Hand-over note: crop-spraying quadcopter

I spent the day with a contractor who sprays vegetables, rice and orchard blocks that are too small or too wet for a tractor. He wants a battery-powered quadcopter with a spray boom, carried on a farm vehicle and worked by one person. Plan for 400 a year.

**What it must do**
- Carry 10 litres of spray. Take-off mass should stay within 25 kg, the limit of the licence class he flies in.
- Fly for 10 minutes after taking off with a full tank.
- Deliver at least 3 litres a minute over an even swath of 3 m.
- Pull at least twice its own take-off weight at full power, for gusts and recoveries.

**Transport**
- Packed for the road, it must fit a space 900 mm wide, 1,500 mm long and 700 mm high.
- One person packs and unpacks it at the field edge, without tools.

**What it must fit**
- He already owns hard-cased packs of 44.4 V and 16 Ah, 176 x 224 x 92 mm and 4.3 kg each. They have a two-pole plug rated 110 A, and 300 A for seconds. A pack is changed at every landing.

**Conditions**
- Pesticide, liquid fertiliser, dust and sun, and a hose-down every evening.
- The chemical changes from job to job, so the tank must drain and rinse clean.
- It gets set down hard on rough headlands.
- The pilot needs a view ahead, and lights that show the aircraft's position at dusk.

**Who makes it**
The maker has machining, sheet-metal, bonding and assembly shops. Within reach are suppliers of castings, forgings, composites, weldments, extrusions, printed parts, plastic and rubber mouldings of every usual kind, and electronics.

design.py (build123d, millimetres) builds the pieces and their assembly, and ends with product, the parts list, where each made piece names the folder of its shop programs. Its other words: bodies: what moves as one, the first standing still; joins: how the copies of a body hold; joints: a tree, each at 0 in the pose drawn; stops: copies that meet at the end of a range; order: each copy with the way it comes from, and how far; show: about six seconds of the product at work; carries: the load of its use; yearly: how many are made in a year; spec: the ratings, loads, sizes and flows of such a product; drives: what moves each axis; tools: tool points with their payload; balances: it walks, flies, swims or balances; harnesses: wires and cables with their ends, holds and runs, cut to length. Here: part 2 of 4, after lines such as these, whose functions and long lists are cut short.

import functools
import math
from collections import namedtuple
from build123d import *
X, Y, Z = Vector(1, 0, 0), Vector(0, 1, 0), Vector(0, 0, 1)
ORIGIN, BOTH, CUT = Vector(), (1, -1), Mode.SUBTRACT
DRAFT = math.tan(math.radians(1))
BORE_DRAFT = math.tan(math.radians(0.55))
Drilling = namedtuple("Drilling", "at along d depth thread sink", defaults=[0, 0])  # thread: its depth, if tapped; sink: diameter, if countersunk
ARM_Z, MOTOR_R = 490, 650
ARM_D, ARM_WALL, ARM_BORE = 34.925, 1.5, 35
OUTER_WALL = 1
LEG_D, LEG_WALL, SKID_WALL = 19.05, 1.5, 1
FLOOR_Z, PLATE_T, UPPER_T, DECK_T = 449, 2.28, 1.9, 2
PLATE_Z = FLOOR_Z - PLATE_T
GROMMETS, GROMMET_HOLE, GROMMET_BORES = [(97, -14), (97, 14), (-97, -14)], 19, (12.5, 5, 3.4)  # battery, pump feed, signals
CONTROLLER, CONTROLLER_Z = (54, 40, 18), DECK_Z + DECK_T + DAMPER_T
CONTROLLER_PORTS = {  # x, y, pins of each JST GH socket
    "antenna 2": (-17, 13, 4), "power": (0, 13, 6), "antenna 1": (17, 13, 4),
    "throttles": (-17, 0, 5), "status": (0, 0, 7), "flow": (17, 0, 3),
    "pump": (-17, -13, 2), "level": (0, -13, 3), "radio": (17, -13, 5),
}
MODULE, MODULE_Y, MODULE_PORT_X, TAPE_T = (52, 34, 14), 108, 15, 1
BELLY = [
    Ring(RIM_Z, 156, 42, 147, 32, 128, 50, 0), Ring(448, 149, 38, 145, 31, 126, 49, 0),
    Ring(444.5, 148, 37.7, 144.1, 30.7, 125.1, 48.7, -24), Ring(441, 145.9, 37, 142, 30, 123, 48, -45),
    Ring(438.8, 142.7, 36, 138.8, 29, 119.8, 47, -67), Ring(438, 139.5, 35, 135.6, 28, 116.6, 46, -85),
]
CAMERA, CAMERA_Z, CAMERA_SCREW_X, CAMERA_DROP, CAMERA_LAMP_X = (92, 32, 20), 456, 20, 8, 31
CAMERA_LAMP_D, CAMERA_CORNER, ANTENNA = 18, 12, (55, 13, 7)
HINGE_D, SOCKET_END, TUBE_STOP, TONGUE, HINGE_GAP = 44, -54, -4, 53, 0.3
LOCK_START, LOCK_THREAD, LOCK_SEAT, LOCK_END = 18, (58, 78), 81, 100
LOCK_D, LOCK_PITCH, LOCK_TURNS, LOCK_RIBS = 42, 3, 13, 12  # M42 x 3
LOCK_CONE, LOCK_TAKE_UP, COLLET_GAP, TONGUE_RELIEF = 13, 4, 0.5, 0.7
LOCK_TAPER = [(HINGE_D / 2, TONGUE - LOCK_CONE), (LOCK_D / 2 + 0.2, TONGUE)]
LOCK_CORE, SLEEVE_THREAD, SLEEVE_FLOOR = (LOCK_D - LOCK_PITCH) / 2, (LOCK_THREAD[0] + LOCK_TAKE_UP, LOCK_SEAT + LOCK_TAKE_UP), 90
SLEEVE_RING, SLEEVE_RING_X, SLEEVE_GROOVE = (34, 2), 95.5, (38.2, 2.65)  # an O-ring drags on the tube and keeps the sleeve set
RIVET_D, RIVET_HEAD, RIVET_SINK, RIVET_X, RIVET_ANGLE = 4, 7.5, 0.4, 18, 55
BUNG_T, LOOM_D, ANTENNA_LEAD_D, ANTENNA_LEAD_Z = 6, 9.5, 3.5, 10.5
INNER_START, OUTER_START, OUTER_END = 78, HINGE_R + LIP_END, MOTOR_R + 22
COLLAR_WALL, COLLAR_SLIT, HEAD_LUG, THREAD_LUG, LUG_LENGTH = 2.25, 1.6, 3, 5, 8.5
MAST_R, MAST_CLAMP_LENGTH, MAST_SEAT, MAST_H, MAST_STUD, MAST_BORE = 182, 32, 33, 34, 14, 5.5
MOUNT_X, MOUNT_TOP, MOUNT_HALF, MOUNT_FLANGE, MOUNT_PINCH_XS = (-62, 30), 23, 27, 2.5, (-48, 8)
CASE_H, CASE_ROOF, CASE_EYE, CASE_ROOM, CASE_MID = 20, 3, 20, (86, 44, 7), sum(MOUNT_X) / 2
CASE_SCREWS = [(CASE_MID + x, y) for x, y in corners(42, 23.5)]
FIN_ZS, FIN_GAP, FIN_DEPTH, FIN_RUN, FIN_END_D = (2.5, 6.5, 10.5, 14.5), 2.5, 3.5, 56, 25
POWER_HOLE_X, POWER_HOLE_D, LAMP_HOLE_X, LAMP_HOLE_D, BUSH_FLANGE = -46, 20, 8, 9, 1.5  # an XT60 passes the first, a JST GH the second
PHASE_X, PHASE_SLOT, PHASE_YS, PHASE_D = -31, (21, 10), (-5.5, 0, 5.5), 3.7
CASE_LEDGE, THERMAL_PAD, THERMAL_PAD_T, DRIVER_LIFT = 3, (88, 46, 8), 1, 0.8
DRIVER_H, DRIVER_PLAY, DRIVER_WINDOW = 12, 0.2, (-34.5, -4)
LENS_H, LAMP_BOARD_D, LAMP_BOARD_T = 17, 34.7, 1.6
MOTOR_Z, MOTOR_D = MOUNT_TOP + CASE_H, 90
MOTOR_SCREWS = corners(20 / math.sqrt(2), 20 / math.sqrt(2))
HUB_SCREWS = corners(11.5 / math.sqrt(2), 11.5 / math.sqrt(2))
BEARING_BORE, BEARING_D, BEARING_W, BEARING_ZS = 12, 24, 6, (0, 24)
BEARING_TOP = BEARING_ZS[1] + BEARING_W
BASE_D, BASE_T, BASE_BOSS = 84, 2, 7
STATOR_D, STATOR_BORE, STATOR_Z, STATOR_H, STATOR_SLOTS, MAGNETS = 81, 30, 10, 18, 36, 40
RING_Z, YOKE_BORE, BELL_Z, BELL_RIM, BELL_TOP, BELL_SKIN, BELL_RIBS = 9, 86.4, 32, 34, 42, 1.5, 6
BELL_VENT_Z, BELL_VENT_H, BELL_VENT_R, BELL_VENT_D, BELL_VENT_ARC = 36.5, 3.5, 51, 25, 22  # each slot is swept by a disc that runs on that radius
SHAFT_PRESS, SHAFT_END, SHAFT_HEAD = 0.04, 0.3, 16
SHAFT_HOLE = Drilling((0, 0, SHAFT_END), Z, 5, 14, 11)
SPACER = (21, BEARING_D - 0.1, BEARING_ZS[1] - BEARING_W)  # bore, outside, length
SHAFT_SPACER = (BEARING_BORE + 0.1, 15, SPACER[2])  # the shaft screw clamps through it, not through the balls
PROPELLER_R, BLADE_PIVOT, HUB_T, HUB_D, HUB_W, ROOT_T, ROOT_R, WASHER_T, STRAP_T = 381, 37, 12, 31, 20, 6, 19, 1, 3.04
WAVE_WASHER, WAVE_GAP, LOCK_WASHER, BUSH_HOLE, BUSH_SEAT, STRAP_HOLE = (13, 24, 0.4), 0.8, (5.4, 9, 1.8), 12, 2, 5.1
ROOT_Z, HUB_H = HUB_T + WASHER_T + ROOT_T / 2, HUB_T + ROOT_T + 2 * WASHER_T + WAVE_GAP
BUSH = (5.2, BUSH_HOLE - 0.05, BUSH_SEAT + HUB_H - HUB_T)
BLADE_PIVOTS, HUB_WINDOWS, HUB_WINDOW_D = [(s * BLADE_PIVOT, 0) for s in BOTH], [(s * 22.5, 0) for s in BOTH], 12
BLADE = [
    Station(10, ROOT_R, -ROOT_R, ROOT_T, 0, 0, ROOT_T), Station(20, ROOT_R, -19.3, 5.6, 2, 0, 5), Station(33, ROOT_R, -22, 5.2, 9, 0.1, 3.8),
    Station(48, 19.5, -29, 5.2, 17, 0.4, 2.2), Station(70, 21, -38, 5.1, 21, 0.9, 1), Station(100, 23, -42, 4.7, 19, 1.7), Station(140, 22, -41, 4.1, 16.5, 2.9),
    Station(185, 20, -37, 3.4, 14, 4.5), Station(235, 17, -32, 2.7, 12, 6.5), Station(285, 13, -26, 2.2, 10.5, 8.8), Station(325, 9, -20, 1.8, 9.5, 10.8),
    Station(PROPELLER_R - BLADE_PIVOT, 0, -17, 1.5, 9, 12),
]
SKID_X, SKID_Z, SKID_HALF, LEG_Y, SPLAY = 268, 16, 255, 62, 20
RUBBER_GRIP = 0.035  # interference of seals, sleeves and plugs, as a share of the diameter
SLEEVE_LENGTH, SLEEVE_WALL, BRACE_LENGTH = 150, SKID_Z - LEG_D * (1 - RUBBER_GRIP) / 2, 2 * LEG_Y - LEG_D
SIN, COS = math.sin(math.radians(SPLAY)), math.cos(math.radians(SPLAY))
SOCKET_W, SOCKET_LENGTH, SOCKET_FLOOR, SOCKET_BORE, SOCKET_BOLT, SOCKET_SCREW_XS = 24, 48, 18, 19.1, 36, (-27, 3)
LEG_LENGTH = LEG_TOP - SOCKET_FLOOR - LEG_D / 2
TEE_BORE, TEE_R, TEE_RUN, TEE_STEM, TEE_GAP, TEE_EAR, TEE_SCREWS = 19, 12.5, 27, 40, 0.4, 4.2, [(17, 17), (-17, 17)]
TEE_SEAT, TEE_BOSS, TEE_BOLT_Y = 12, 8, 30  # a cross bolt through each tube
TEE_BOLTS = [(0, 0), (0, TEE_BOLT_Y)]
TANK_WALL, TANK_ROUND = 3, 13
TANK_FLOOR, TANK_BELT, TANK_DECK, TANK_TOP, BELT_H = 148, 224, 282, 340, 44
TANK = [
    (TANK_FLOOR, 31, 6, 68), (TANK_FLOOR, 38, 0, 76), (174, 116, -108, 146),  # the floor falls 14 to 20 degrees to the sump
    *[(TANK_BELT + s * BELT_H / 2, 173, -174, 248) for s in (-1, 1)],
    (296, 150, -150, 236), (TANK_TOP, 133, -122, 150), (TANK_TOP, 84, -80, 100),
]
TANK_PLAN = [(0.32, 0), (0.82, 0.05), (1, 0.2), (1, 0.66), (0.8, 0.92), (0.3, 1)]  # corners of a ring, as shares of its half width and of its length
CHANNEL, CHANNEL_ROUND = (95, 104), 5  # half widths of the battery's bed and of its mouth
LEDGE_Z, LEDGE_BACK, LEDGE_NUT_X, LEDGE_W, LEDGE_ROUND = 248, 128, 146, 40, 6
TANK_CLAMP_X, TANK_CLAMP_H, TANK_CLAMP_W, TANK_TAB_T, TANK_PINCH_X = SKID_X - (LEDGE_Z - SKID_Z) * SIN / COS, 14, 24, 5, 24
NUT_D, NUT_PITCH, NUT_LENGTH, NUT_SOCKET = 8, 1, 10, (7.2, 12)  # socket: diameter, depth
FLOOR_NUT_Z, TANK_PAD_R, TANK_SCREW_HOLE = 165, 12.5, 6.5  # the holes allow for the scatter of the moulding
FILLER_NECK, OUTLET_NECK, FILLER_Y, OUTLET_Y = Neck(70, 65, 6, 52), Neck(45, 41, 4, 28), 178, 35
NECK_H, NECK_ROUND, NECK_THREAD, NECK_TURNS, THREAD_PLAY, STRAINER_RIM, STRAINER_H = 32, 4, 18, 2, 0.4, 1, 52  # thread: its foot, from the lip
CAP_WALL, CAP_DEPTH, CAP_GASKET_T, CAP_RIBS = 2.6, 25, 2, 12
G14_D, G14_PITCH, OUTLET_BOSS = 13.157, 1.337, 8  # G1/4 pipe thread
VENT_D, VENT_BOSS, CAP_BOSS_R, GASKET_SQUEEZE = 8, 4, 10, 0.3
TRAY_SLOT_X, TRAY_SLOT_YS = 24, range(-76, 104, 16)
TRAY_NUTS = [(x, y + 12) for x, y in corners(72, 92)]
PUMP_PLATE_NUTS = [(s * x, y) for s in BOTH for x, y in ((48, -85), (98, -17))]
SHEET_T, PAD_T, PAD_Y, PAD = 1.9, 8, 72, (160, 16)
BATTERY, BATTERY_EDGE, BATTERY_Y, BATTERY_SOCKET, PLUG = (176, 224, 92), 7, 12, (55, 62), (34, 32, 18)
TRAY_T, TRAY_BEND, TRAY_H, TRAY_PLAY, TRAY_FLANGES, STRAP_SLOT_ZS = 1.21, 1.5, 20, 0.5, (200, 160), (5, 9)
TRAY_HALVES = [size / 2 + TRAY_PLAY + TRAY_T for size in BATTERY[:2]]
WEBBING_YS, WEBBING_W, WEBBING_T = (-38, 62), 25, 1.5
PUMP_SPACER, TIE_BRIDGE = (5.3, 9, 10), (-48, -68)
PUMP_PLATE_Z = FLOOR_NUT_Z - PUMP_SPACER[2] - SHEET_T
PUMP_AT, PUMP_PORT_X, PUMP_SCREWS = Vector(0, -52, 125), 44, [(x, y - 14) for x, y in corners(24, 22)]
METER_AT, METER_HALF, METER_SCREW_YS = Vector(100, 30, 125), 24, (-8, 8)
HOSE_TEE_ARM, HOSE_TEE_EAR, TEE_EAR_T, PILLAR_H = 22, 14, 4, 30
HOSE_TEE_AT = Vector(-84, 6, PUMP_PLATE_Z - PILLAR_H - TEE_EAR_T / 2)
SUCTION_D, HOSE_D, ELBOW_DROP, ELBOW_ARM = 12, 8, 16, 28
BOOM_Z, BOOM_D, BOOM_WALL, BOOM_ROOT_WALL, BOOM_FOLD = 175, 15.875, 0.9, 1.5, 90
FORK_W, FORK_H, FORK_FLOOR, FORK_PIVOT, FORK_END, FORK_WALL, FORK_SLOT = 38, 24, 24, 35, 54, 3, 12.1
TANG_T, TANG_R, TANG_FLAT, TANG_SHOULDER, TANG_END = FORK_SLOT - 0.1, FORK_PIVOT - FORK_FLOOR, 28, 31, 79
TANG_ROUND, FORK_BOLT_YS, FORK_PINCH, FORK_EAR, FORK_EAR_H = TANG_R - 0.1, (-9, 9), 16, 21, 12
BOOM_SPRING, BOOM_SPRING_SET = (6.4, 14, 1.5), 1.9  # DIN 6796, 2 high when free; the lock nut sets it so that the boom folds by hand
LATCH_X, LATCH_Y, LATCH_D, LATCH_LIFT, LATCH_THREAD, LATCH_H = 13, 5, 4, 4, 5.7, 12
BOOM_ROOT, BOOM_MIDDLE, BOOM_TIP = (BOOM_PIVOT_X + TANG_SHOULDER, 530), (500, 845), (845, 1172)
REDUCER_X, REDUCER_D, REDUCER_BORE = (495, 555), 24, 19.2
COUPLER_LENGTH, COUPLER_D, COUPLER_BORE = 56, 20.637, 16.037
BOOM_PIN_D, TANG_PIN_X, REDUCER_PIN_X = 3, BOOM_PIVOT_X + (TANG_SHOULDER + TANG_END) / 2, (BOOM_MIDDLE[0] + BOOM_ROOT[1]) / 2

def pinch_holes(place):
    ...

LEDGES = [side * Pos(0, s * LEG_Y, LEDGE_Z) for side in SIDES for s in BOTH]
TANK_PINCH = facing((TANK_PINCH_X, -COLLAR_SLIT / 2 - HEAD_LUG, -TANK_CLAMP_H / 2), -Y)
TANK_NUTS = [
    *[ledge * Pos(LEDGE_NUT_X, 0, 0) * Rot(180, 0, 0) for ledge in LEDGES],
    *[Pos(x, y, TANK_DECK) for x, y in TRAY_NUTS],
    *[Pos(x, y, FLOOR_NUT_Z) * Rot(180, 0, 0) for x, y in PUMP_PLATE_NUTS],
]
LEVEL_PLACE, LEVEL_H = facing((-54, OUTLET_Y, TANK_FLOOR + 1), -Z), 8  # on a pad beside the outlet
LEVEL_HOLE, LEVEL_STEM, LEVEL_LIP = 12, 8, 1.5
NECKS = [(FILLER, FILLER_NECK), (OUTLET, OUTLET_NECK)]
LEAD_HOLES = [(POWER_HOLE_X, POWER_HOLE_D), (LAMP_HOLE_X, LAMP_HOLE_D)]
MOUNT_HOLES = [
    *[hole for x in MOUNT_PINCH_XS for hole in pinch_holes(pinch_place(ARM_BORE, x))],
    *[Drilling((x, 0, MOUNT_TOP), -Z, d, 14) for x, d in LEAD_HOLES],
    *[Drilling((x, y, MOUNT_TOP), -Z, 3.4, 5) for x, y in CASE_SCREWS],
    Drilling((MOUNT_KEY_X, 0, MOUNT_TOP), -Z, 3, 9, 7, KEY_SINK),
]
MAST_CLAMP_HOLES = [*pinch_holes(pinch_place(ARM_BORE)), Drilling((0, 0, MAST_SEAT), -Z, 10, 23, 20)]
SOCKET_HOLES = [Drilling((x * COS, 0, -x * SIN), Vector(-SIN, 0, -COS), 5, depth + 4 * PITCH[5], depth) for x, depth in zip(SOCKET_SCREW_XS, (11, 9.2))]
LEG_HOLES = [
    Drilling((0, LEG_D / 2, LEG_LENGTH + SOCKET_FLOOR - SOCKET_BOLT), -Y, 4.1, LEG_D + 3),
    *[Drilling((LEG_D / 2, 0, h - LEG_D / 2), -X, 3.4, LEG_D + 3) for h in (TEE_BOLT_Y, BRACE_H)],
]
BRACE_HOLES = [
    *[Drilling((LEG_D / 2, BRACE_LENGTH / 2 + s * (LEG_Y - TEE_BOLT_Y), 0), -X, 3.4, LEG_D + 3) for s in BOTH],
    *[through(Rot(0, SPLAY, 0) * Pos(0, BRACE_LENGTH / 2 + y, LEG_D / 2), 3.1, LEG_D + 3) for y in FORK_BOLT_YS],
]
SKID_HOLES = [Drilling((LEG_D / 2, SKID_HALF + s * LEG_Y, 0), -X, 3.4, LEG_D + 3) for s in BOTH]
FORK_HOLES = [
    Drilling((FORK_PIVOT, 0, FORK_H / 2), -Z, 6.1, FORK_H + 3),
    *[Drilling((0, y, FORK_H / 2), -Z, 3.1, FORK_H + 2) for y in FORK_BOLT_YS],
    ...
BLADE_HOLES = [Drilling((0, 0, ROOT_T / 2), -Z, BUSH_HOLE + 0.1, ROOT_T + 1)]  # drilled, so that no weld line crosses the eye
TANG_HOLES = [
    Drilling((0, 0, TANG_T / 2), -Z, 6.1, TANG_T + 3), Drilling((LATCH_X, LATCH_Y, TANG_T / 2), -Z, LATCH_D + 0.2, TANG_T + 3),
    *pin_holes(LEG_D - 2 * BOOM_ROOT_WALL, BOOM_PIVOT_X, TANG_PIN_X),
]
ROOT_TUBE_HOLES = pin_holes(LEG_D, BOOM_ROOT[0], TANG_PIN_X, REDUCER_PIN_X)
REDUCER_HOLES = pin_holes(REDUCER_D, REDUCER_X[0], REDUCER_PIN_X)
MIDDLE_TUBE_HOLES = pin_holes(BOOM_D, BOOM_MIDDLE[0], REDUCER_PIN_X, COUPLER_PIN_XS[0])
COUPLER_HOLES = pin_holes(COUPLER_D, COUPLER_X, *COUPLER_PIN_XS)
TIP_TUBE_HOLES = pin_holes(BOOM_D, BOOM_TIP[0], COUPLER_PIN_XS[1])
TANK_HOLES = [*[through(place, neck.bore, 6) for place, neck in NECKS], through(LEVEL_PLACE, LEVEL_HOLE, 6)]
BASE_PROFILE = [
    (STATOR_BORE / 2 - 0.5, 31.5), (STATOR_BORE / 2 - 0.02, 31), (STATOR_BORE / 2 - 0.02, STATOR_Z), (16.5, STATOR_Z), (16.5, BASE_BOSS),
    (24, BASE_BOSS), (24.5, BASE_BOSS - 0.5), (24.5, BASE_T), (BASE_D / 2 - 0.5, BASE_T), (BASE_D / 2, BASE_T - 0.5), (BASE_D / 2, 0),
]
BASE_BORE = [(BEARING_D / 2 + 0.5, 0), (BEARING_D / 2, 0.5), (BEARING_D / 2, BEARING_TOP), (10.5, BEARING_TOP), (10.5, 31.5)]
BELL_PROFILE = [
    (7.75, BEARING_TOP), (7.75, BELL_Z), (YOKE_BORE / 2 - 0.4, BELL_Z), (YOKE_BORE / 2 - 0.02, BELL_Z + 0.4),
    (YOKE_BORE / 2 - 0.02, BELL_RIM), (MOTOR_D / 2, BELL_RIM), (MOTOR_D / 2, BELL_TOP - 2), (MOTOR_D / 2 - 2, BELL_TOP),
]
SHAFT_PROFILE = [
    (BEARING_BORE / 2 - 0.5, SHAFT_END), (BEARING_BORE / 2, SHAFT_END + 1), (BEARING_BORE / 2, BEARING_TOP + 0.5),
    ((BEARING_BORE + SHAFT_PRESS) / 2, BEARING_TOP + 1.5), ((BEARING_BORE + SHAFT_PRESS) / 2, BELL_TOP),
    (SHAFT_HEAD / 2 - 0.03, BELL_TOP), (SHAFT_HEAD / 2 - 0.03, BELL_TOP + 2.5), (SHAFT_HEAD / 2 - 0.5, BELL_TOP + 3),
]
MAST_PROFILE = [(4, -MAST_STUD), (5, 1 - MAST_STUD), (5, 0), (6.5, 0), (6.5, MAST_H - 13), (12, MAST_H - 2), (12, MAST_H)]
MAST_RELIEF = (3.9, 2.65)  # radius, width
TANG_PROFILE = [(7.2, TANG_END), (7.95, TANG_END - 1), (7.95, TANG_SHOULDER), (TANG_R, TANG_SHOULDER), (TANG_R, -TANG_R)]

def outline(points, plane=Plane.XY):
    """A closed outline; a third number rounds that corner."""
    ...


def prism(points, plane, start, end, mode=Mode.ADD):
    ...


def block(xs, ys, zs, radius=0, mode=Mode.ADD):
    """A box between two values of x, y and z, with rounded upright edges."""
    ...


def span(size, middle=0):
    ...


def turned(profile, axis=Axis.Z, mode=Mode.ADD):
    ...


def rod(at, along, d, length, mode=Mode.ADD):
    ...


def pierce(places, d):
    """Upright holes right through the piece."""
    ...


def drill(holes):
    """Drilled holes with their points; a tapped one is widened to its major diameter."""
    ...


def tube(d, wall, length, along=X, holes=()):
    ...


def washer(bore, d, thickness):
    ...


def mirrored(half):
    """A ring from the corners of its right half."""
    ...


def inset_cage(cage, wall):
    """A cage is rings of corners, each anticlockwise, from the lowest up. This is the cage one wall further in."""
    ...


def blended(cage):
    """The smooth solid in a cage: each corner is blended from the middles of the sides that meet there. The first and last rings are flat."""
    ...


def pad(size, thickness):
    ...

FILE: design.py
def make_lock_sleeve(moulded=False):
    """Screws along the outer hinge until its cone wedges the tongue onto the tube. As moulded, it has no thread and no groove."""
    r, tail, (start, end) = HINGE_D / 2, ARM_D / 2 + 0.2, SLEEVE_THREAD
    cone = (r + (r - LOCK_TAPER[1][0]) * LOCK_TAKE_UP / LOCK_CONE, LOCK_TAPER[0][1] - LOCK_TAKE_UP)
    mouth = cone[0] + (cone[1] - LOCK_START) * BORE_DRAFT
    bore = [(LOCK_CORE, SLEEVE_FLOOR), (LOCK_CORE, end), (LOCK_D / 2, end), (LOCK_D / 2, start)]
    if moulded:
        bore = [(LOCK_CORE - 0.6, SLEEVE_FLOOR), (LOCK_CORE - 0.2, start)]
    with BuildPart() as part:
        turned([(r + 4, LOCK_START), (r + 3.95, LOCK_START + 2), (r + 2.9, LOCK_START + 3), (r + 1.6, end), (tail + 4.2, SLEEVE_FLOOR + 2), (tail + 3.2, LOCK_END),
                (tail, LOCK_END), (tail + 0.15, SLEEVE_FLOOR), *bore, (LOCK_D / 2 + 0.1, start), LOCK_TAPER[1], cone, (mouth, LOCK_START)])
        grip_ribs(LOCK_RIBS, (r + 2.2, LOCK_START + 1, 1.6), (r + 1.6, LOCK_THREAD[1] - 6, 1.1))
        if not moulded:
            rod(Z * (SLEEVE_RING_X - SLEEVE_GROOVE[1] / 2), Z, *SLEEVE_GROOVE, CUT)
    return part.part


def bung(wall, antenna=False):
    """Pushed into a tube's mouth, it closes on the leads: it holds them clear of the edge and keeps spray out."""
    with BuildPart() as part:
        rod(ORIGIN, Z, (ARM_D - 2 * wall) * (1 + RUBBER_GRIP), BUNG_T)
        pierce([ORIGIN], LOOM_D)
        if antenna:
            pierce([X * -ANTENNA_LEAD_Z], ANTENNA_LEAD_D)
    return part.part


def make_hinge_bung():
    return bung(OUTER_WALL)


def make_front_root_bung():
    return bung(ARM_WALL)


def make_rear_root_bung():
    return bung(ARM_WALL, antenna=True)


def grip_ribs(count, *ends):
    """Half-round ribs about z, between two ends of (pitch radius, z, rib radius)."""
    with BuildPart() as rib:
        for r, z, size in ends:
            with BuildSketch(Plane((r, 0, z), x_dir=-X, z_dir=Z)):
                Circle(size)
        loft()
    with PolarLocations(0, count):
        add(rib.part)


def collar_section(bore, *pads, wall=COLLAR_WALL):
    """Extruded ring with a lug, which is slit afterwards; pads are rectangles (y0, y1, z0, z1) on its back."""
    lug = (-COLLAR_SLIT / 2 - HEAD_LUG, COLLAR_SLIT / 2 + THREAD_LUG, -bore / 2 - wall - LUG_LENGTH, 0)
    with BuildSketch(Plane.YZ) as sketch:
        Circle(bore / 2 + wall)
        for y0, y1, z0, z1 in (lug, *pads):
            with Locations((y0, z0)):
                RectangleRounded(y1 - y0, z1 - z0, 0.5, align=Align.MIN)
        Circle(bore / 2, mode=CUT)
    return sketch.sketch


def collar(section, xs, holes):
    with BuildPart() as part:
        extrude(Pos(xs[0], 0, 0) * section, xs[1] - xs[0], dir=X)
        block(xs, span(COLLAR_SLIT), (-ARM_D, 0), mode=CUT)
        drill(holes)
    return part.part


def mast_clamp_section():
    return collar_section(ARM_BORE, (-8, 8, 0, MAST_SEAT))


def make_mast_clamp():
    return collar(mast_clamp_section(), span(MAST_CLAMP_LENGTH), MAST_CLAMP_HOLES)


def make_mast():
    r, width = MAST_RELIEF
    with BuildPart() as part:
        turned([(MAST_BORE / 2, -MAST_STUD), *MAST_PROFILE, (MAST_BORE / 2, MAST_H)])
        turned([(r, -width), (6, -width), (6, 0), (r, 0)], mode=CUT)
    return part.part


# ---------------------------------------------------------------- drives

def mount_section():
    return collar_section(ARM_BORE, (-MOUNT_HALF, MOUNT_HALF, MOUNT_TOP - MOUNT_FLANGE, MOUNT_TOP), (-11, 11, 10, MOUNT_TOP - 1))


def make_motor_mount():
    return collar(mount_section(), MOUNT_X, MOUNT_HOLES)


def make_driver_case():
    """Finned case of the motor controller; its roof carries the motor and retains the lower bearing."""
    length, width, radius = CASE_ROOM
    with BuildPart() as part:
        block(MOUNT_X, span(2 * MOUNT_HALF), (0, CASE_H), 3)
        block(span(THERMAL_PAD[0] + 0.4, CASE_MID), span(THERMAL_PAD[1] + 0.4), (0, DRIVER_LIFT), THERMAL_PAD[2] + 0.2, CUT)
        block(span(length, CASE_MID), span(width), (0, DRIVER_LIFT + DRIVER_H), radius, CUT)
        block(span(length, CASE_MID), span(width - 2 * CASE_LEDGE), (0, CASE_H - CASE_ROOF), radius, CUT)
        with BuildSketch(*[Plane.XY.offset(z) for z in FIN_ZS]):
            with Locations(*[(CASE_MID, s * (MOUNT_HALF - FIN_DEPTH + FIN_END_D / 2)) for s in BOTH]):
                SlotCenterToCenter(FIN_RUN, FIN_END_D)
        extrude(amount=FIN_GAP, mode=CUT)
        extrude(phase_slot(), CASE_H, mode=CUT)
        pierce([ORIGIN], CASE_EYE)
        pierce(MOTOR_SCREWS, 4.3)
        drill([Drilling((x, y, 0), Z, 3, 9, 7) for x, y in CASE_SCREWS])
    return part.part


def make_thermal_pad():
    length, width, radius = THERMAL_PAD
    with BuildPart() as part:
        block(span(length, CASE_MID), span(width), (0, THERMAL_PAD_T), radius)
        for x, d in LEAD_HOLES:
            pierce([X * x], d + 2 * BUSH_FLANGE + 0.5)
    return part.part


def phase_slot():
    with BuildSketch() as sketch:
        with Locations((PHASE_X, 0)):
            SlotOverall(*PHASE_SLOT, rotation=90)
    return sketch.sketch


def make_motor_base():
    with BuildPart() as part:
        turned(BASE_PROFILE + BASE_BORE)
        extrude(phase_slot(), BASE_T, mode=CUT)
        pierce(MOTOR_SCREWS, 4)
    return part.part


def make_bearing_spacer():
    return washer(*SPACER)


def make_shaft_spacer():
    return washer(*SHAFT_SPACER)


def make_motor_shaft():
    with BuildPart() as part:
        turned([(0, SHAFT_END), *SHAFT_PROFILE, (0, SHAFT_PROFILE[-1][1])])
        drill([SHAFT_HOLE])
    return part.part


def make_motor_bell():
    """A centrifugal fan: its ribs draw air up through the windings and throw it out of the slots in the rim"""
    with BuildPart() as part:
        turned([(BEARING_BORE / 2, BEARING_TOP), *BELL_PROFILE, (BEARING_BORE / 2 + 0.5, BELL_TOP), (BEARING_BORE / 2, BELL_TOP - 0.5)])
        with BuildSketch(Plane.XY.offset(BELL_Z)) as pockets:
            Circle(YOKE_BORE / 2 - 1.7)
            Circle(HUB_D / 2, mode=CUT)
            with PolarLocations(MOTOR_D / 4, BELL_RIBS):
                Rectangle(MOTOR_D / 2, 2, mode=CUT)
            fillet(pockets.vertices(), 4.5)
        extrude(amount=BELL_TOP - BELL_SKIN - BELL_Z, mode=CUT)
        with BuildSketch(Plane.XY.offset(BELL_VENT_Z)):
            with PolarLocations(0, BELL_RIBS, 180 / BELL_RIBS):
                SlotArc(Edge.make_circle(BELL_VENT_R, start_angle=-BELL_VENT_ARC / 2, end_angle=BELL_VENT_ARC / 2), BELL_VENT_D)
        extrude(amount=BELL_VENT_H, mode=CUT)
        pierce(HUB_SCREWS, 3)
    return part.part


def hub_outline():
    with BuildSketch() as sketch:
        SlotCenterToCenter(2 * BLADE_PIVOT, HUB_W)
        Circle(HUB_D / 2)
        fillet(sketch.vertices().filter_by_position(Axis.X, -HUB_D / 2, HUB_D / 2), 8)
    return sketch.sketch


def make_propeller_hub():
    with BuildPart() as part:
        extrude(hub_outline(), HUB_T)
        rod(ORIGIN, Z, HUB_D, HUB_H)
        pierce([ORIGIN], SHAFT_HEAD)
        pierce(HUB_SCREWS, 3.2)
        pierce(HUB_WINDOWS, HUB_WINDOW_D)
        pierce(BLADE_PIVOTS, 5)
        for x, y in BLADE_PIVOTS:
            rod((x, y, HUB_T), -Z, BUSH_HOLE, BUSH_SEAT, CUT)
    return part.part


def make_hub_strap():
    with BuildPart() as part:
        extrude(hub_outline(), STRAP_T)
        pierce(HUB_SCREWS, 3.4)
        pierce(BLADE_PIVOTS, STRAP_HOLE)
    return part.part


def make_blade_bush():
    return washer(*BUSH)


def blade_point(station, hand, share, lift=0):
    """A point over the chord, at a share of the way from the leading to the trailing edge."""
    y = station.lead + (station.trail - station.lead) * share
    return Vector(station.x, hand * y, station.rise + y * math.tan(math.radians(station.pitch)) + lift)


def blade_section(station, hand):
    """An aerofoil with blunt, drafted edges. At the shank the edges are as thick as the root, and there is no camber."""
    camber, inset = min(0.5 + (station.x - BLADE[0].x) / 200, 0.9), DRAFT * station.edge / 2 / (station.lead - station.trail)
    form = ((0, 0), (0.06, 0.52), (0.18, 0.88), (0.35, 1), (0.55, 0.86), (0.78, 0.5), (1, 0))
    edges = []
    for s, part in ((1, camber), (-1, 1 - camber)):
        skin = [blade_point(station, hand, inset + u * (1 - 2 * inset), s * (station.edge / 2 + (station.thickness - station.edge) * part * h)) for u, h in form]
        edges += [Edge.make_line(blade_point(station, hand, 0), skin[0]), Edge.make_spline(skin, parameters=[u for u, _ in form]),
                  Edge.make_line(skin[-1], blade_point(station, hand, 1))]
    return Face(Wire(edges))


def blade(hand, holes=BLADE_HOLES):
    """The eye runs out into the aerofoil without a step."""
    with BuildPart() as part:
        with BuildSketch():
            Circle(ROOT_R)
            Rectangle(2 * ROOT_R, 2 * ROOT_R, align=(Align.MIN, Align.CENTER))
            split(bisect_by=Plane.YZ.offset(0.6 - ROOT_R))  # flat for the gate
        extrude(amount=ROOT_T / 2, both=True, taper=1)
        split(bisect_by=Plane.YZ.offset(BLADE[0].x), keep=Keep.BOTTOM)
        loft([blade_section(station, hand) for station in BLADE])
        drill(holes)
    return part.part


def make_anticlockwise_blade():
    return blade(1)


def make_clockwise_blade():
    return blade(-1)


def make_lamp_lens():
    """Its spigot holds the lamp board against the end of the tube."""
    spigot, r = MOUNT_X[1] - (OUTER_END - MOTOR_R) - LAMP_BOARD_T, ARM_BORE / 2
    with BuildPart() as part:
        turned([(r - 1.6, -spigot), (r - 0.12, -spigot), (r - 0.04, 0), (r + 1.6, 0), (r + 1.55, 1.5), (r + 0.2, 3), (r - 0.4, LENS_H, 7), (0, LENS_H),
                (0, LENS_H - 2), (r - 2.3, LENS_H - 2, 5)])
    return part.part


def make_lamp_board():
    with BuildPart() as part:
        rod(ORIGIN, Z, LAMP_BOARD_D, LAMP_BOARD_T)
    return part.part


# ---------------------------------------------------------------- landing gear

def make_leg_socket():
    """z runs up the leg; the slanted foot lies under the lower plate."""
    def foot(x, down):
        return x * COS - down * SIN, -x * SIN - down * COS
    half, toe, thick = SOCKET_W / 2, SOCKET_SCREW_XS[0] - 7, 8
    with BuildPart() as part:
        prism([(half, -SOCKET_LENGTH), foot(half / COS, 0), foot(toe, 0), foot(toe, thick), (*foot((thick * SIN - half) / COS, thick), 7), (-half, -SOCKET_LENGTH)],
              Plane.XZ, *span(SOCKET_W))
        turned([(0, -SOCKET_FLOOR), (SOCKET_BORE / 2, -SOCKET_FLOOR), (SOCKET_BORE / 2, 0.5 - SOCKET_LENGTH), (SOCKET_BORE / 2 + 0.5, -SOCKET_LENGTH), (0, -SOCKET_LENGTH)], mode=CUT)
        rod((0, -half, -SOCKET_BOLT), Y, 4.1, SOCKET_W, CUT)
        drill(SOCKET_HOLES)
    return part.part


def make_leg():
    return tube(LEG_D, LEG_WALL, LEG_LENGTH, Z, LEG_HOLES)


def make_skid():
    return tube(LEG_D, SKID_WALL, 2 * SKID_HALF, Y, SKID_HOLES)


def make_leg_brace():
    return tube(LEG_D, SKID_WALL, BRACE_LENGTH, Y, BRACE_HOLES)


def make_tee_half():
    """Two of these, face to face and bolted through both, hold one tube square to another."""
    with BuildPart() as part:
        rod((-TEE_RUN, 0, 0), X, 2 * TEE_R, 2 * TEE_RUN)
        rod(ORIGIN, Y, 2 * TEE_R - 0.4, TEE_STEM)
        web = [(TEE_RUN, 5), (TEE_RUN, 19, 4), (9, 33), (-9, 33), (-TEE_RUN, 19, 4), (-TEE_RUN, 5)]
        extrude(outline(web), TEE_EAR, taper=2)
        extrude(outline([(-TEE_RUN, -2 * TEE_R), (TEE_RUN, -2 * TEE_R), (TEE_RUN, TEE_STEM), (-TEE_RUN, TEE_STEM)], Plane.XY.offset(TEE_GAP)),
                TEE_R, taper=1, mode=Mode.INTERSECT)
        for x, y in TEE_BOLTS:
            rod((x, y, TEE_SEAT), -Z, TEE_BOSS, 2)
            rod((x, y, TEE_SEAT), Z, TEE_BOSS, 2, CUT)
        rod((-TEE_RUN, 0, 0), X, TEE_BORE, 2 * TEE_RUN, CUT)
        rod((0, LEG_D / 4, 0), Y, TEE_BORE, TEE_STEM, CUT)
        pierce(TEE_BOLTS + TEE_SCREWS, 3.4)
    return part.part


def make_skid_sleeve():
    return tube(2 * SKID_Z, SLEEVE_WALL, SLEEVE_LENGTH, Z)


def end_plug(bore, r, height, length):
    with BuildPart() as part:
        turned([(bore / 2 - 2.5, -length), (bore / 2 - 0.8, -length), (bore / 2, 2 - length), (bore / 2, 0), (r, 0), (r - 0.2, height, height - 1), (0, height),
                (0, height - 4), (bore / 2 - 3, height - 4)])
    return part.part


def make_skid_plug():
    return end_plug((LEG_D - 2 * SKID_WALL) * (1 + 2 * RUBBER_GRIP), SKID_Z - 0.2, 10, 18)


# ---------------------------------------------------------------- tank

def tank_hull(wall):
    cage = [mirrored([(half * across, front + (rear - front) * along, z) for across, along in TANK_PLAN]) for z, half, front, rear in TANK]
    return blended(inset_cage(cage, wall))


def saddle(wall):
    """What the battery's bed takes from the tank's skin, or from its room one wall further in."""
    side = [(CHANNEL[0] + wall, TANK_DECK - wall, CHANNEL_ROUND + wall), (CHANNEL[1] + wall, TANK_TOP + 5)]
    with BuildPart() as part:
        prism(side + [(-x, *rest) for x, *rest in reversed(side)], Plane.XZ, *span(600))
    return part.part


def ledge_pocket(wall):
    with BuildPart() as part:
        with BuildSketch(Plane.XY.offset(wall)):
            with Locations((LEDGE_BACK - wall, 0)):
                RectangleRounded(70, LEDGE_W + 2 * wall, 8 + wall, align=(Align.MIN, Align.CENTER))
        extrude(amount=TANK_FLOOR - LEDGE_Z - wall, taper=-2)
        fillet(part.edges().group_by(Axis.Z)[-1], 4 + wall)
    return part.part


def neck_stem(neck, wall):
    """A neck as moulded, shut, with the seat for a strainer's rim; z = 0 is its lip."""
    r, seat, foot = neck.core / 2 - wall, neck.bore / 2 + STRAINER_RIM + 0.2, -NECK_H - 2 * TANK_WALL
    lip = [(r, -STRAINER_RIM - wall, 0.4)] if wall else [(r, 0, 1), (seat, 0), (seat, -STRAINER_RIM)]
    with BuildPart() as part:
        turned([(0, foot), (r, foot), *lip, (0, -STRAINER_RIM - wall)])
    return part.part


def floor_pad(wall):
    """A level land under the sloping floor, for an insert or the level sensor."""
    r, depth = TANK_PAD_R - wall * math.tan(math.radians(22.5)), 14
    with BuildPart() as part:
        turned([(0, -wall), (r, -wall, LEDGE_ROUND - wall), (r + depth, -wall - depth), (0, -wall - depth)])
    return part.part


def thread_ridge(neck, root, crest, start):
    """A right-handed ridge of trapezoid section between two radii, rising from the height start."""
    sunk, pitch_r = root + math.copysign(0.5, root - crest), (neck.d + neck.core) / 4
    halves = [neck.pitch / 4 - 0.05 + math.copysign(0.3, root - crest) * (r - pitch_r) for r in (sunk, crest)]
    profile = Face(Wire.make_polygon([(sunk, 0, -halves[0]), (crest, 0, -halves[1]), (crest, 0, halves[1]), (sunk, 0, halves[0])]))
    half_turn = Solid.sweep(profile, Edge.make_helix(neck.pitch, neck.pitch / 2, pitch_r), is_frenet=True)
    return [Pos(0, 0, start + k * neck.pitch / 2) * Rot(0, 0, 90 + 180 * k) * half_turn for k in range(2 * NECK_TURNS)]


def insert_socket(wall):
    """The blind socket of an insert, or the boss that closes over it."""
    r, floor = NUT_SOCKET[0] / 2 + wall, -NUT_SOCKET[1] - wall
    with BuildPart() as part:
        turned([(0, 0), (r, 0), (r + floor * BORE_DRAFT, floor, 2.5 if wall else 0.5), (0, floor)])
    return part.part


@functools.cache
def tank_body(wall=0):
    """The tank as moulded, filled: to its skin, or to a wall inside it."""
    features = [([saddle(wall)], CUT, TANK_ROUND - wall), ([ledge * ledge_pocket(wall) for ledge in LEDGES], CUT, LEDGE_ROUND - wall),
                ([place * neck_stem(neck, wall) for place, neck in NECKS], Mode.ADD, NECK_ROUND + wall)]
    with BuildPart() as part:
        add(tank_hull(wall))
        for shapes, mode, radius in features:
            before = part.part
            add(shapes, mode=mode)
            fillet(new_edges(before, *shapes, combined=part.part), radius)
        with Locations(LEVEL_PLACE, *TANK_NUTS[-len(PUMP_PLATE_NUTS):]):
            add(floor_pad(wall))
        before, inserts = part.part, placed(insert_socket(wall), TANK_NUTS)
        add(inserts, mode=CUT)
        if wall:
            fillet(new_edges(before, *inserts, combined=part.part), 1.5)
        else:
            add([place * ridge for place, neck in NECKS for ridge in thread_ridge(neck, neck.core / 2, neck.d / 2, -NECK_THREAD)])
    return part.part


def make_tank():
    with BuildPart() as part:
        add(tank_body())
        add(tank_body(TANK_WALL), mode=CUT)
        drill(TANK_HOLES)
    return part.part


def cap_gasket(neck):
    return washer(neck.bore, neck.core + THREAD_PLAY, CAP_GASKET_T)


def make_filler_gasket():
    return cap_gasket(FILLER_NECK)


def make_outlet_gasket():
    return cap_gasket(OUTLET_NECK)

def tank_clamp_outline():
    """From above: the tab, the collar round the leaning leg, and the lug."""
    tab, collar = LEDGE_NUT_X - TANK_CLAMP_X, TANK_CLAMP_H * SIN / COS + 0.6
    with BuildSketch() as sketch:
        SlotCenterPoint(((tab + collar) / 2, 0), (collar, 0), TANK_CLAMP_W)
        with Locations((0, -COLLAR_SLIT / 2 - HEAD_LUG)):
            Rectangle(TANK_PINCH_X + LUG_LENGTH / 2, HEAD_LUG + COLLAR_SLIT + THREAD_LUG, align=Align.MIN)
        fillet(sketch.vertices().filter_by_position(Axis.X, collar + 1, TANK_PINCH_X), 3.3)
    return sketch.sketch


def make_tank_clamp():
    """Its origin lies on the leg's axis, in the face that carries the tank"""
    up = Vector(-SIN, 0, COS)
    with BuildPart() as part:
        extrude(tank_clamp_outline(), -TANK_CLAMP_H)
        block((-TANK_CLAMP_X, -TANK_CLAMP_W / 2), span(TANK_CLAMP_W), (-TANK_CLAMP_H, -TANK_TAB_T), mode=CUT)
        rod(up * TANK_CLAMP_H, -up, SOCKET_BORE, 3 * TANK_CLAMP_H, CUT)
        block((0, 2 * TANK_PINCH_X), span(COLLAR_SLIT), (-TANK_CLAMP_H, 0), mode=CUT)
        pierce([X * (LEDGE_NUT_X - TANK_CLAMP_X)], TANK_SCREW_HOLE)
        drill(pinch_holes(TANK_PINCH))
    return part.part


def make_battery_tray():
    with BuildPart() as part:
        for plane, half, length in zip((Plane.XZ, Plane.YZ), TRAY_HALVES, TRAY_FLANGES):
            side = [(half, 0, TRAY_BEND + TRAY_T), (half, TRAY_H), (half - TRAY_T, TRAY_H), (half - TRAY_T, TRAY_T, TRAY_BEND)]
            prism(side + [(-u, *rest) for u, *rest in reversed(side)], Plane(Y * BATTERY_Y, plane.x_dir, plane.z_dir), *span(length))
        for y in WEBBING_YS:
            block(span(2 * TRAY_HALVES[0]), span(WEBBING_W + 3, y), STRAP_SLOT_ZS, mode=CUT)
        with BuildSketch():
            with Locations(*[Pos(s * TRAY_SLOT_X, y) * Rot(0, 0, s * 30) for s in BOTH for y in TRAY_SLOT_YS]):
                SlotOverall(44, 9)
        extrude(amount=TRAY_T, mode=CUT)
        pierce(TRAY_NUTS, TANK_SCREW_HOLE)
    return part.part


def make_battery_pad():
    return pad(PAD, PAD_T)


def make_pump_plate():
    """A horseshoe round the sump: the pump in front, the flow meter on its right arm, the tee on its left."""
    def arm(s, end):
        return [(s * x, y, 6) for x, y in ((57, -96), (108, -26), (108, end), (74, end), (74, -14), (48, -38))]
    with BuildPart() as part:
        prism(arm(1, METER_AT.Y + 16) + arm(-1, HOSE_TEE_AT.Y + 22)[::-1], Plane.XY, 0, SHEET_T)
        for s in BOTH:
            block(span(2.2, TIE_BRIDGE[0] + s * 3), span(5, TIE_BRIDGE[1]), (0, SHEET_T), 0.5, CUT)
        pierce(PUMP_PLATE_NUTS, TANK_SCREW_HOLE)
        pierce([PUMP_AT + p for p in PUMP_SCREWS], 4.5)
        pierce([METER_AT + Y * y for y in METER_SCREW_YS] + [HOSE_TEE_AT + Y * HOSE_TEE_EAR], 3.4)
    return part.part


# ---------------------------------------------------------------- boom

def fork_section(stock=0):
    """As extruded, the slot has stock on its faces."""
    half, slot = FORK_H / 2, FORK_SLOT / 2
    side = [(-FORK_EAR, FORK_EAR_H / 2, 1), (-half, FORK_EAR_H / 2, 0.4), (-half, half, 5), (FORK_END, half, 2),
            (FORK_END, slot + 1), (FORK_END - 1 - stock, slot - stock), (FORK_FLOOR + stock, slot - stock)]
    with BuildSketch(Plane.XZ) as sketch:
        add(outline(side + [(x, -z, *rest) for x, z, *rest in reversed(side)]))
        Circle(SOCKET_BORE / 2, mode=CUT)
        with Locations(((SOCKET_BORE / 2 + FORK_FLOOR) / 2, 0)):
            RectangleRounded(FORK_FLOOR - SOCKET_BORE / 2 - 2 * FORK_WALL, FORK_H - 2 * FORK_WALL, 2, mode=CUT)
    return sketch.sketch


def make_boom_fork():
    """The slit and its screw lie on the far side from the hinge; two bolts through the brace keep the boom level."""
    with BuildPart() as part:
        extrude(fork_section(), FORK_W / 2, both=True)
        block((-FORK_EAR, 0), span(FORK_W), span(COLLAR_SLIT), mode=CUT)
        drill(FORK_HOLES)
    return part.part


def make_boom_tang():
    """Its end stops on the fork's floor when spread, its side when folded; the corner between them is round about the pivot."""
    with BuildPart() as part:
        turned([(0, TANG_END), *TANG_PROFILE, (0, -TANG_R)], Axis.X)
        for zs in ((TANG_T / 2, TANG_R), (-TANG_R, -TANG_T / 2)):
            block((-TANG_R, TANG_FLAT), span(2 * TANG_R), zs, mode=CUT)
        with BuildSketch():
            Rectangle(TANG_R + 1, TANG_R + 1, align=(Align.MAX, Align.MIN))
            Circle(TANG_ROUND, mode=CUT)
        extrude(amount=TANG_T, both=True, mode=CUT)
        drill(TANG_HOLES)
    return part.part


def make_boom_root_tube():
    return tube(LEG_D, BOOM_ROOT_WALL, BOOM_ROOT[1] - BOOM_ROOT[0], X, ROOT_TUBE_HOLES)


def make_boom_middle_tube():
    return tube(BOOM_D, BOOM_WALL, BOOM_MIDDLE[1] - BOOM_MIDDLE[0], X, MIDDLE_TUBE_HOLES)


def make_boom_tip_tube():
    return tube(BOOM_D, BOOM_WALL, BOOM_TIP[1] - BOOM_TIP[0], X, TIP_TUBE_HOLES)


def make_boom_reducer():
    length, step = REDUCER_X[1] - REDUCER_X[0], BOOM_ROOT[1] - REDUCER_X[0]
    with BuildPart() as part:
        turned([(REDUCER_BORE / 2, 0), (REDUCER_D / 2 - 1, 0), (REDUCER_D / 2, 1), (REDUCER_D / 2, length), (COUPLER_BORE / 2, length),
                (COUPLER_BORE / 2, step), (REDUCER_BORE / 2, step)], Axis.X)
        drill(REDUCER_HOLES)
    return part.part


def make_boom_coupler():
    return tube(COUPLER_D, (COUPLER_D - COUPLER_BORE) / 2, COUPLER_LENGTH, X, COUPLER_HOLES)


def make_boom_plug():
    return end_plug((BOOM_D - 2 * BOOM_WALL) * (1 + RUBBER_GRIP), BOOM_D / 2, 3, 10)


# ---------------------------------------------------------------- bought parts

FLATS = {3: 5.5, 4: 7, 5: 8, 6: 10}
KEYS = {3: 2, 4: 2.5, 5: 3, 6: 4}


def hexagon(flats, start, end, mode=Mode.ADD):
    r = flats / math.sqrt(3)
    prism([(r * math.cos(k * math.pi / 3), r * math.sin(k * math.pi / 3)) for k in range(6)], Plane.XY, start, end, mode)


@functools.cache
def screw(name):
    kind, d, length = SCREWS[name]
    cap = {3: 2.75, 4: 3.5, 5: 4.25, 6: 5}[d]
    head = {"ISO4762": [(d / 2, 0), (cap, 0), (cap, 0.9 * d), (0.9 * cap, d)],
            "ISO7380": [(d / 2, 0), (0.95 * d, 0), (0.95 * d, 0.08 * d), (0.8 * d, 0.27 * d), (0.39 * d, 0.55 * d)],
            "ISO10642": [(d / 2, -0.62 * d), (1.12 * d, 0)]}[kind]
    low, top = head[0][1], head[-1][1]
    with BuildPart() as part:
        turned([(0, -length), (0.38 * d, -length), (d / 2, 0.12 * d - length), *head, (0, top)])
        hexagon(KEYS[d] * (1.25 if kind == "ISO4762" else 1), low + 0.45 * (top - low), d, CUT)
    return part.part


def lock_nut(d):
    body, top = {3: (2.4, 4), 4: (3.2, 5), 5: (4.7, 6.2), 6: (5.2, 7)}[d]
    with BuildPart() as part:
        hexagon(FLATS[d], 0, body)
        rod(ORIGIN, Z, 0.9 * FLATS[d], top)
        pierce([ORIGIN], d)
    return part.part


def make_boom_spring():
    """Conical washer as it is set: its rim bears on the fork, the edge of its bore on the nut."""
    (bore, d, thickness), top, land = BOOM_SPRING, BOOM_SPRING_SET, 0.8
    with BuildPart() as part:
        turned([(bore / 2, top - thickness), (d / 2 - land, 0), (d / 2, 0), (d / 2, thickness), (bore / 2 + land, top), (bore / 2, top)])
    return part.part


def make_blade_spring():
    """Single-wave washer as it sits: its rim bears on the thrust washer, its crown on the strap"""
    bore, d, thickness = WAVE_WASHER
    rise = WAVE_GAP - thickness
    radius = d ** 2 / (8 * rise) + rise / 2
    with BuildPart() as part:
        add(washer(bore, d, 2 * WAVE_GAP))
        with BuildSketch(Plane.YZ):
            with Locations((0, rise - radius)):
                Circle(radius + thickness)
                Circle(radius, mode=CUT)
        extrude(amount=d, both=True, mode=Mode.INTERSECT)
    return part.part


def standoff(length):
    with BuildPart() as part:
        hexagon(FLATS[3], 0, length)
        pierce([ORIGIN], 3)
    return part.part


def make_hinge_rivet():
    """As set; z = 0 is the hinge's outside."""
    r, grip = RIVET_D / 2, (HINGE_D - ARM_D) / 2 + OUTER_WALL + 0.15
    with BuildPart() as part:
        turned([(0, -RIVET_SINK), (RIVET_HEAD / 2, -RIVET_SINK), (r, r - RIVET_HEAD / 2 - RIVET_SINK), (r, -grip), (r + 0.8, -grip - 0.1), (r + 0.8, -grip - 1.4),
                (r - 0.5, -grip - 3), (0, -grip - 3)])
    return part.part


def make_sleeve_ring():
    bore, cord = SLEEVE_RING
    with BuildPart() as part:
        Torus((bore + cord) / 2, cord / 2)
    return part.part


def make_latch_body():
    """z = 0 is the fork's top."""
    with BuildPart() as part:
        rod(ORIGIN, -Z, 6, LATCH_THREAD)
        hexagon(FLATS[5], 0, LATCH_H)
        pierce([ORIGIN], LATCH_D + 0.05)
    return part.part


def make_latch_pin():
    r, tip = LATCH_D / 2, -LATCH_THREAD - LATCH_LIFT
    with BuildPart() as part:
        turned([(0, tip), (r - 0.4, tip), (r, tip + 0.4), (r, LATCH_H), (4, LATCH_H), (4, LATCH_H + 4), (6.5, LATCH_H + 7), (6.5, LATCH_H + 10, 1.5), (0, LATCH_H + 10)])
    return part.part


def grommet(d):
    """Closes on a sleeved bundle of that diameter."""
    bore, groove, end = d / 2, GROMMET_HOLE / 2, BELLY[-1].z - PLATE_Z - 0.5
    with BuildPart() as part:
        turned([(groove - 2, end, 1), (groove - 0.1, end), (groove - 0.1, -3), (groove + 2, -2), (groove + 2, 0), (groove + 0.7, 0), (groove + 0.7, PLATE_T),
                (groove + 2, PLATE_T), (groove + 1.5, PLATE_T + 2), (bore, PLATE_T + 2, 1), (bore, -2), (groove - 2, -4)])
    return part.part


def make_lead_grommet():
    """Fills the slot through base and roof, and closes on each phase lead."""
    with BuildPart() as part:
        for wider, start, end in ((0.3, -CASE_ROOF, BASE_T), (1, -CASE_ROOF - 1, -CASE_ROOF), (1, BASE_T, BASE_T + 1)):
            with BuildSketch(Plane.XY.offset(start)):
                SlotOverall(*[size + 2 * wider for size in PHASE_SLOT], rotation=90)
            extrude(amount=end - start)
        pierce([Y * y for y in PHASE_YS], PHASE_D)
    return part.part


def lead_bush(hole, length):
    """Lines a hole through mount and tube; its flange lies under the motor driver."""
    r = hole / 2
    with BuildPart() as part:
        turned([(r - 0.8, -length), (r, -length), (r, 0), (r + BUSH_FLANGE, 0), (r + BUSH_FLANGE, DRIVER_LIFT), (r - 0.8, DRIVER_LIFT)])
    return part.part


def make_stator():
    """Laminated teeth, their coils, and the spider that sits on the base's tube"""
    with BuildPart() as part:
        with BuildSketch():
            Circle(28)
            with PolarLocations(34, STATOR_SLOTS):
                Rectangle(14, 3.6)
            Circle(STATOR_D / 2, mode=Mode.INTERSECT)
            Circle(STATOR_BORE / 2, mode=CUT)
            with PolarLocations(21, 8):
                Circle(3.8, mode=CUT)
        extrude(amount=STATOR_H)
        for z, rise in ((0, -2.5), (STATOR_H, 2.5)):
            turned([(28.5, z), (38.5, z), (37, z + rise), (30, z + rise)])
    return part.part


def make_magnet_ring():
    with BuildPart() as part:
        add(washer(YOKE_BORE, MOTOR_D, BELL_RIM - RING_Z))
        with BuildSketch(Plane.XY.offset(STATOR_Z - RING_Z)):
            with PolarLocations(STATOR_D / 2 + 0.4, MAGNETS):
                Rectangle(2.6, 5.2, align=(Align.MIN, Align.CENTER))
        extrude(amount=STATOR_H)
    return part.part


def make_motor_driver():
    """Its heat spreader faces down; the phase leads plug into sockets in its window."""
    length, width, radius = CASE_ROOM
    with BuildPart() as part:
        block(span(length - 2 * DRIVER_PLAY, CASE_MID), span(width - 2 * DRIVER_PLAY), (0, DRIVER_H), radius)
        block(DRIVER_WINDOW, span(PHASE_SLOT[0] + 3), (0, DRIVER_H), 2, CUT)
        for y in PHASE_YS:
            rod((DRIVER_WINDOW[1], y, DRIVER_H / 3), X, 3.5, 7, CUT)
        x, y, length, width, depth = gh_socket(LAMP_HOLE_X, 0, 2)
        block(span(length, x), span(width, y), (0, depth), mode=CUT)
    return part.part


def cased_unit(size, sockets):
    """A case with sockets (x, y, length, width, depth) in its top"""
    with BuildPart() as part:
        add(pad(size, size[2]))
        chamfer(part.edges().group_by(Axis.Z)[-1], 1)
        for x, y, length, width, depth in sockets:
            block(span(length, x), span(width, y), (size[2] - depth, size[2]), mode=CUT)
    return part.part


def gh_socket(x, y, pins):
    return x, y, 1.25 * pins + 1.6, 4.5, 3.2  # JST GH


def make_flight_controller():
    return cased_unit(CONTROLLER, [gh_socket(*port) for port in CONTROLLER_PORTS.values()])


def make_power_module():
    return cased_unit(MODULE, [gh_socket(-MODULE_PORT_X, 0, 6)])


def make_receiver():
    return cased_unit(MODULE, [gh_socket(MODULE_PORT_X, 0, 5), gh_socket(-MODULE_PORT_X, 0, 4)])


def make_camera():
    width, height, depth = CAMERA
    with BuildPart() as part:
        block(span(width), span(height, -CAMERA_DROP), (0, depth), CAMERA_CORNER)
        fillet(part.edges().group_by(Axis.Z)[-1], 2.5)
        rod((0, -CAMERA_DROP, depth), Z, 18, 4)
        rod((0, -CAMERA_DROP, depth + 2.5), Z, 12, 2, CUT)
        for s in BOTH:
            rod((s * CAMERA_LAMP_X, -CAMERA_DROP, depth - 3), Z, CAMERA_LAMP_D, 3, CUT)
            rod((s * CAMERA_SCREW_X, 0, 0), Z, 3, 8, CUT)
    return part.part


def puck(d, height, radius):
    with BuildPart() as part:
        turned([(0, 0), (d / 2, 0), (d / 2, height, radius), (0, height)])
    return part.part


def make_status_lamp():
    with BuildPart() as part:
        add(puck(28, 9, 3))
        block(span(9), span(3.3, 6), (2, 9), 1.5, CUT)  # USB-C
        rod((0, -4.5, 8), Z, 11, 1, CUT)
        rod((0, -4.5, 7.5), Z, 9, 2)  # safety button, clear of the canopy's hem
    return part.part


def make_battery():
    width, length, height = BATTERY
    x, z = BATTERY_SOCKET
    front = Plane.XZ.offset(length / 2)
    with BuildPart() as part:
        block(span(width), span(length), (0, height))
        fillet(part.edges(), BATTERY_EDGE)
        for (x0, x1), (z0, z1), depth in (((-76, 22), (44, 80), 14), ((-76, 76), (12, 18), 2), ((-76, 76), (25, 31), 2), (span(28, x), span(16, z), 12)):
            prism([(x0, z0, 2), (x1, z0, 2), (x1, z1, 2), (x0, z1, 2)], front, -depth, 0, CUT)
        block((-76, 22), (-length / 2, 6 - length / 2), span(10, z))  # handle
    return part.part


def make_battery_plug():
    with BuildPart() as part:
        block(span(PLUG[0]), span(PLUG[1]), (0, PLUG[2]), 5)
        fillet(part.edges().group_by(Axis.Z)[-1], 2)
        block(span(28), span(16), (-12, 0), 2)
    return part.part


def make_battery_strap():
    low, rail, high = (z - TRAY_T - PAD_T for z in (STRAP_SLOT_ZS[1], TRAY_H, TRAY_T + PAD_T + BATTERY[2]))
    with BuildPart() as part:
        for t, mode in ((WEBBING_T, Mode.ADD), (0, CUT)):
            side = [(TRAY_HALVES[0] + t, low - t, 0.1 + t), (TRAY_HALVES[0] + t, rail), (BATTERY[0] / 2 + t, high + t, BATTERY_EDGE + t)]
            prism(side + [(-x, *rest) for x, *rest in reversed(side)], Plane.XZ, *span(WEBBING_W), mode)
        block((52, 70), span(WEBBING_W + 7), (high + 0.5, high + 6), 3)  # buckle
    return part.part


def spring_pin(length):
    """About its middle, along y; it springs out against its hole."""
    with BuildPart() as part:
        r = BOOM_PIN_D / 2 + 0.02
        side = [(r - 0.6, length / 2), (r - 0.2, length / 2), (r, length / 2 - 0.5)]
        revolve(outline(side + [(x, -y) for x, y in reversed(side)]), Axis.Y)
        block(span(0.2), span(length), (0, r), mode=CUT)
    return part.part


def make_tank_nut():
    return tube(NUT_D, (NUT_D - 5) / 2, NUT_LENGTH, -Z)


def cap(neck, hole, boss):
    """A canister cap, its thread drawn up under the neck's; z = 0 is the face that presses the gasket"""
    r, crest = neck.d / 2 + THREAD_PLAY, neck.core / 2 + THREAD_PLAY
    out, start = r + CAP_WALL, GASKET_SQUEEZE - CAP_GASKET_T - NECK_THREAD - neck.pitch / 2 + 0.07
    with BuildPart() as part:
        turned([(hole / 2, 0), (crest, 0), (crest, -CAP_GASKET_T), (r, -CAP_GASKET_T - 1), (r, 0.3 - CAP_DEPTH), (r + 0.8, -CAP_DEPTH), (out + 1.6, -CAP_DEPTH),
                (out + 1.55, 2 - CAP_DEPTH), (out + 0.3, 3 - CAP_DEPTH), (out, CAP_WALL, 2), (CAP_BOSS_R + 0.2, CAP_WALL), (CAP_BOSS_R, boss), (hole / 2, boss)])
        grip_ribs(CAP_RIBS, (out - 0.1, 1 - CAP_DEPTH, 1.5), (out - 0.35, 0, 1.15))
        add(thread_ridge(neck, r, crest, start))
    return part.part


def make_sensor_grommet():
    """A plain top hat: it goes in with a light squeeze, and seals once the sensor's stem swells it."""
    bore, barrel, inside = LEVEL_STEM / 2, LEVEL_HOLE / 2 + 0.2, -TANK_WALL - LEVEL_LIP
    with BuildPart() as part:
        turned([(bore, inside), (barrel - 0.6, inside), (barrel, inside + 1), (barrel, 0), (barrel + 2, 0), (barrel + 2, LEVEL_LIP), (bore, LEVEL_LIP)])
    return part.part


def make_level_sensor():
    """Its stem swells the grommet, and its barb catches behind it."""
    r, barb = LEVEL_STEM / 2 + 0.3, -TANK_WALL - LEVEL_LIP
    with BuildPart() as part:
        turned([(0, -12), (r - 0.6, -8), (r + 0.4, barb), (r, barb), (r, LEVEL_LIP), (8, LEVEL_LIP), (8, 5), (4, LEVEL_H), (0, LEVEL_H)])
    return part.part


def make_vent_valve():
    r = VENT_D * (1 + RUBBER_GRIP) / 2
    with BuildPart() as part:
        turned([(0.6, -5), (r - 1, -5), (r + 0.8, -1), (r + 0.8, 0), (r, 0), (r, VENT_BOSS), (r + 2.5, VENT_BOSS), (r + 2, VENT_BOSS + 1.5), (2, VENT_BOSS + 1.5)])
    return part.part


def strainer(neck, windows):
    """The basket reaches through the neck into the tank; the mesh in its windows is left off"""
    r = neck.bore / 2
    with BuildPart() as part:
        turned([(r - 1.2, 0), (r + STRAINER_RIM, 0), (r + STRAINER_RIM, -STRAINER_RIM), (r + 0.07, -STRAINER_RIM), (r + 0.07, -4),
                (r - 5, -STRAINER_H), (0, -STRAINER_H), (0, 1 - STRAINER_H), (r - 6.2, 1 - STRAINER_H), (r - 1.2, -4)])
        with PolarLocations(r - 3.5, windows):
            with Locations((0, 0, -STRAINER_H / 2 - 2)):
                Box(8, r / 2, STRAINER_H - 8, mode=CUT)
    return part.part


def push_in(at, toward, hose, length):
    """A push-in port for that hose, from its mouth backward."""
    rod(at, -toward, hose + 5, 2)
    rod(Vector(at) - toward * 2, -toward, hose + 3, 1.5)
    rod(Vector(at) - toward * 3.5, -toward, hose + 6, length - 3.5)


def make_outlet_elbow():
    with BuildPart() as part:
        rod(ORIGIN, -Z, G14_D, OUTLET_BOSS - 0.5)
        hexagon(17, 0, 5)
        rod(ORIGIN, Z, 16, ELBOW_DROP + 7)
        push_in((ELBOW_ARM, 0, ELBOW_DROP), X, SUCTION_D, ELBOW_ARM - 2)
        rod((0, 0, ELBOW_DROP + 4.5), -Z, 8.5, 40, CUT)
        rod((0, 0, ELBOW_DROP), X, 8, ELBOW_ARM, CUT)
    return part.part


def make_hose_tee():
    with BuildPart() as part:
        for toward, length in ((X, HOSE_TEE_ARM), (-X, HOSE_TEE_ARM), (-Y, HOSE_TEE_ARM - 8)):
            push_in(toward * HOSE_TEE_ARM, toward, HOSE_D, length)
        rod(ORIGIN, -Y, 12, 9)
        block(span(10), (0, HOSE_TEE_EAR + 5), span(TEE_EAR_T), 3)
        pierce([Y * HOSE_TEE_EAR], 3.2)
        rod(X * HOSE_TEE_ARM, -X, 5.5, 2 * HOSE_TEE_ARM, CUT)
        rod(ORIGIN, -Y, 5, HOSE_TEE_ARM, CUT)
    return part.part


def make_flow_meter():
    top = PUMP_PLATE_Z - METER_AT.Z
    with BuildPart() as part:
        turned([(0, -15), (16, -15, 2), (16, 12), (13, 14), (13, top), (0, top)])
        for s, y in zip(BOTH, METER_SCREW_YS):
            push_in(Y * s * METER_HALF, Y * s, SUCTION_D, METER_HALF)
            rod((0, y, top), -Z, 3, 8, CUT)
        rod(Y * METER_HALF, -Y, 8, 2 * METER_HALF, CUT)
    return part.part
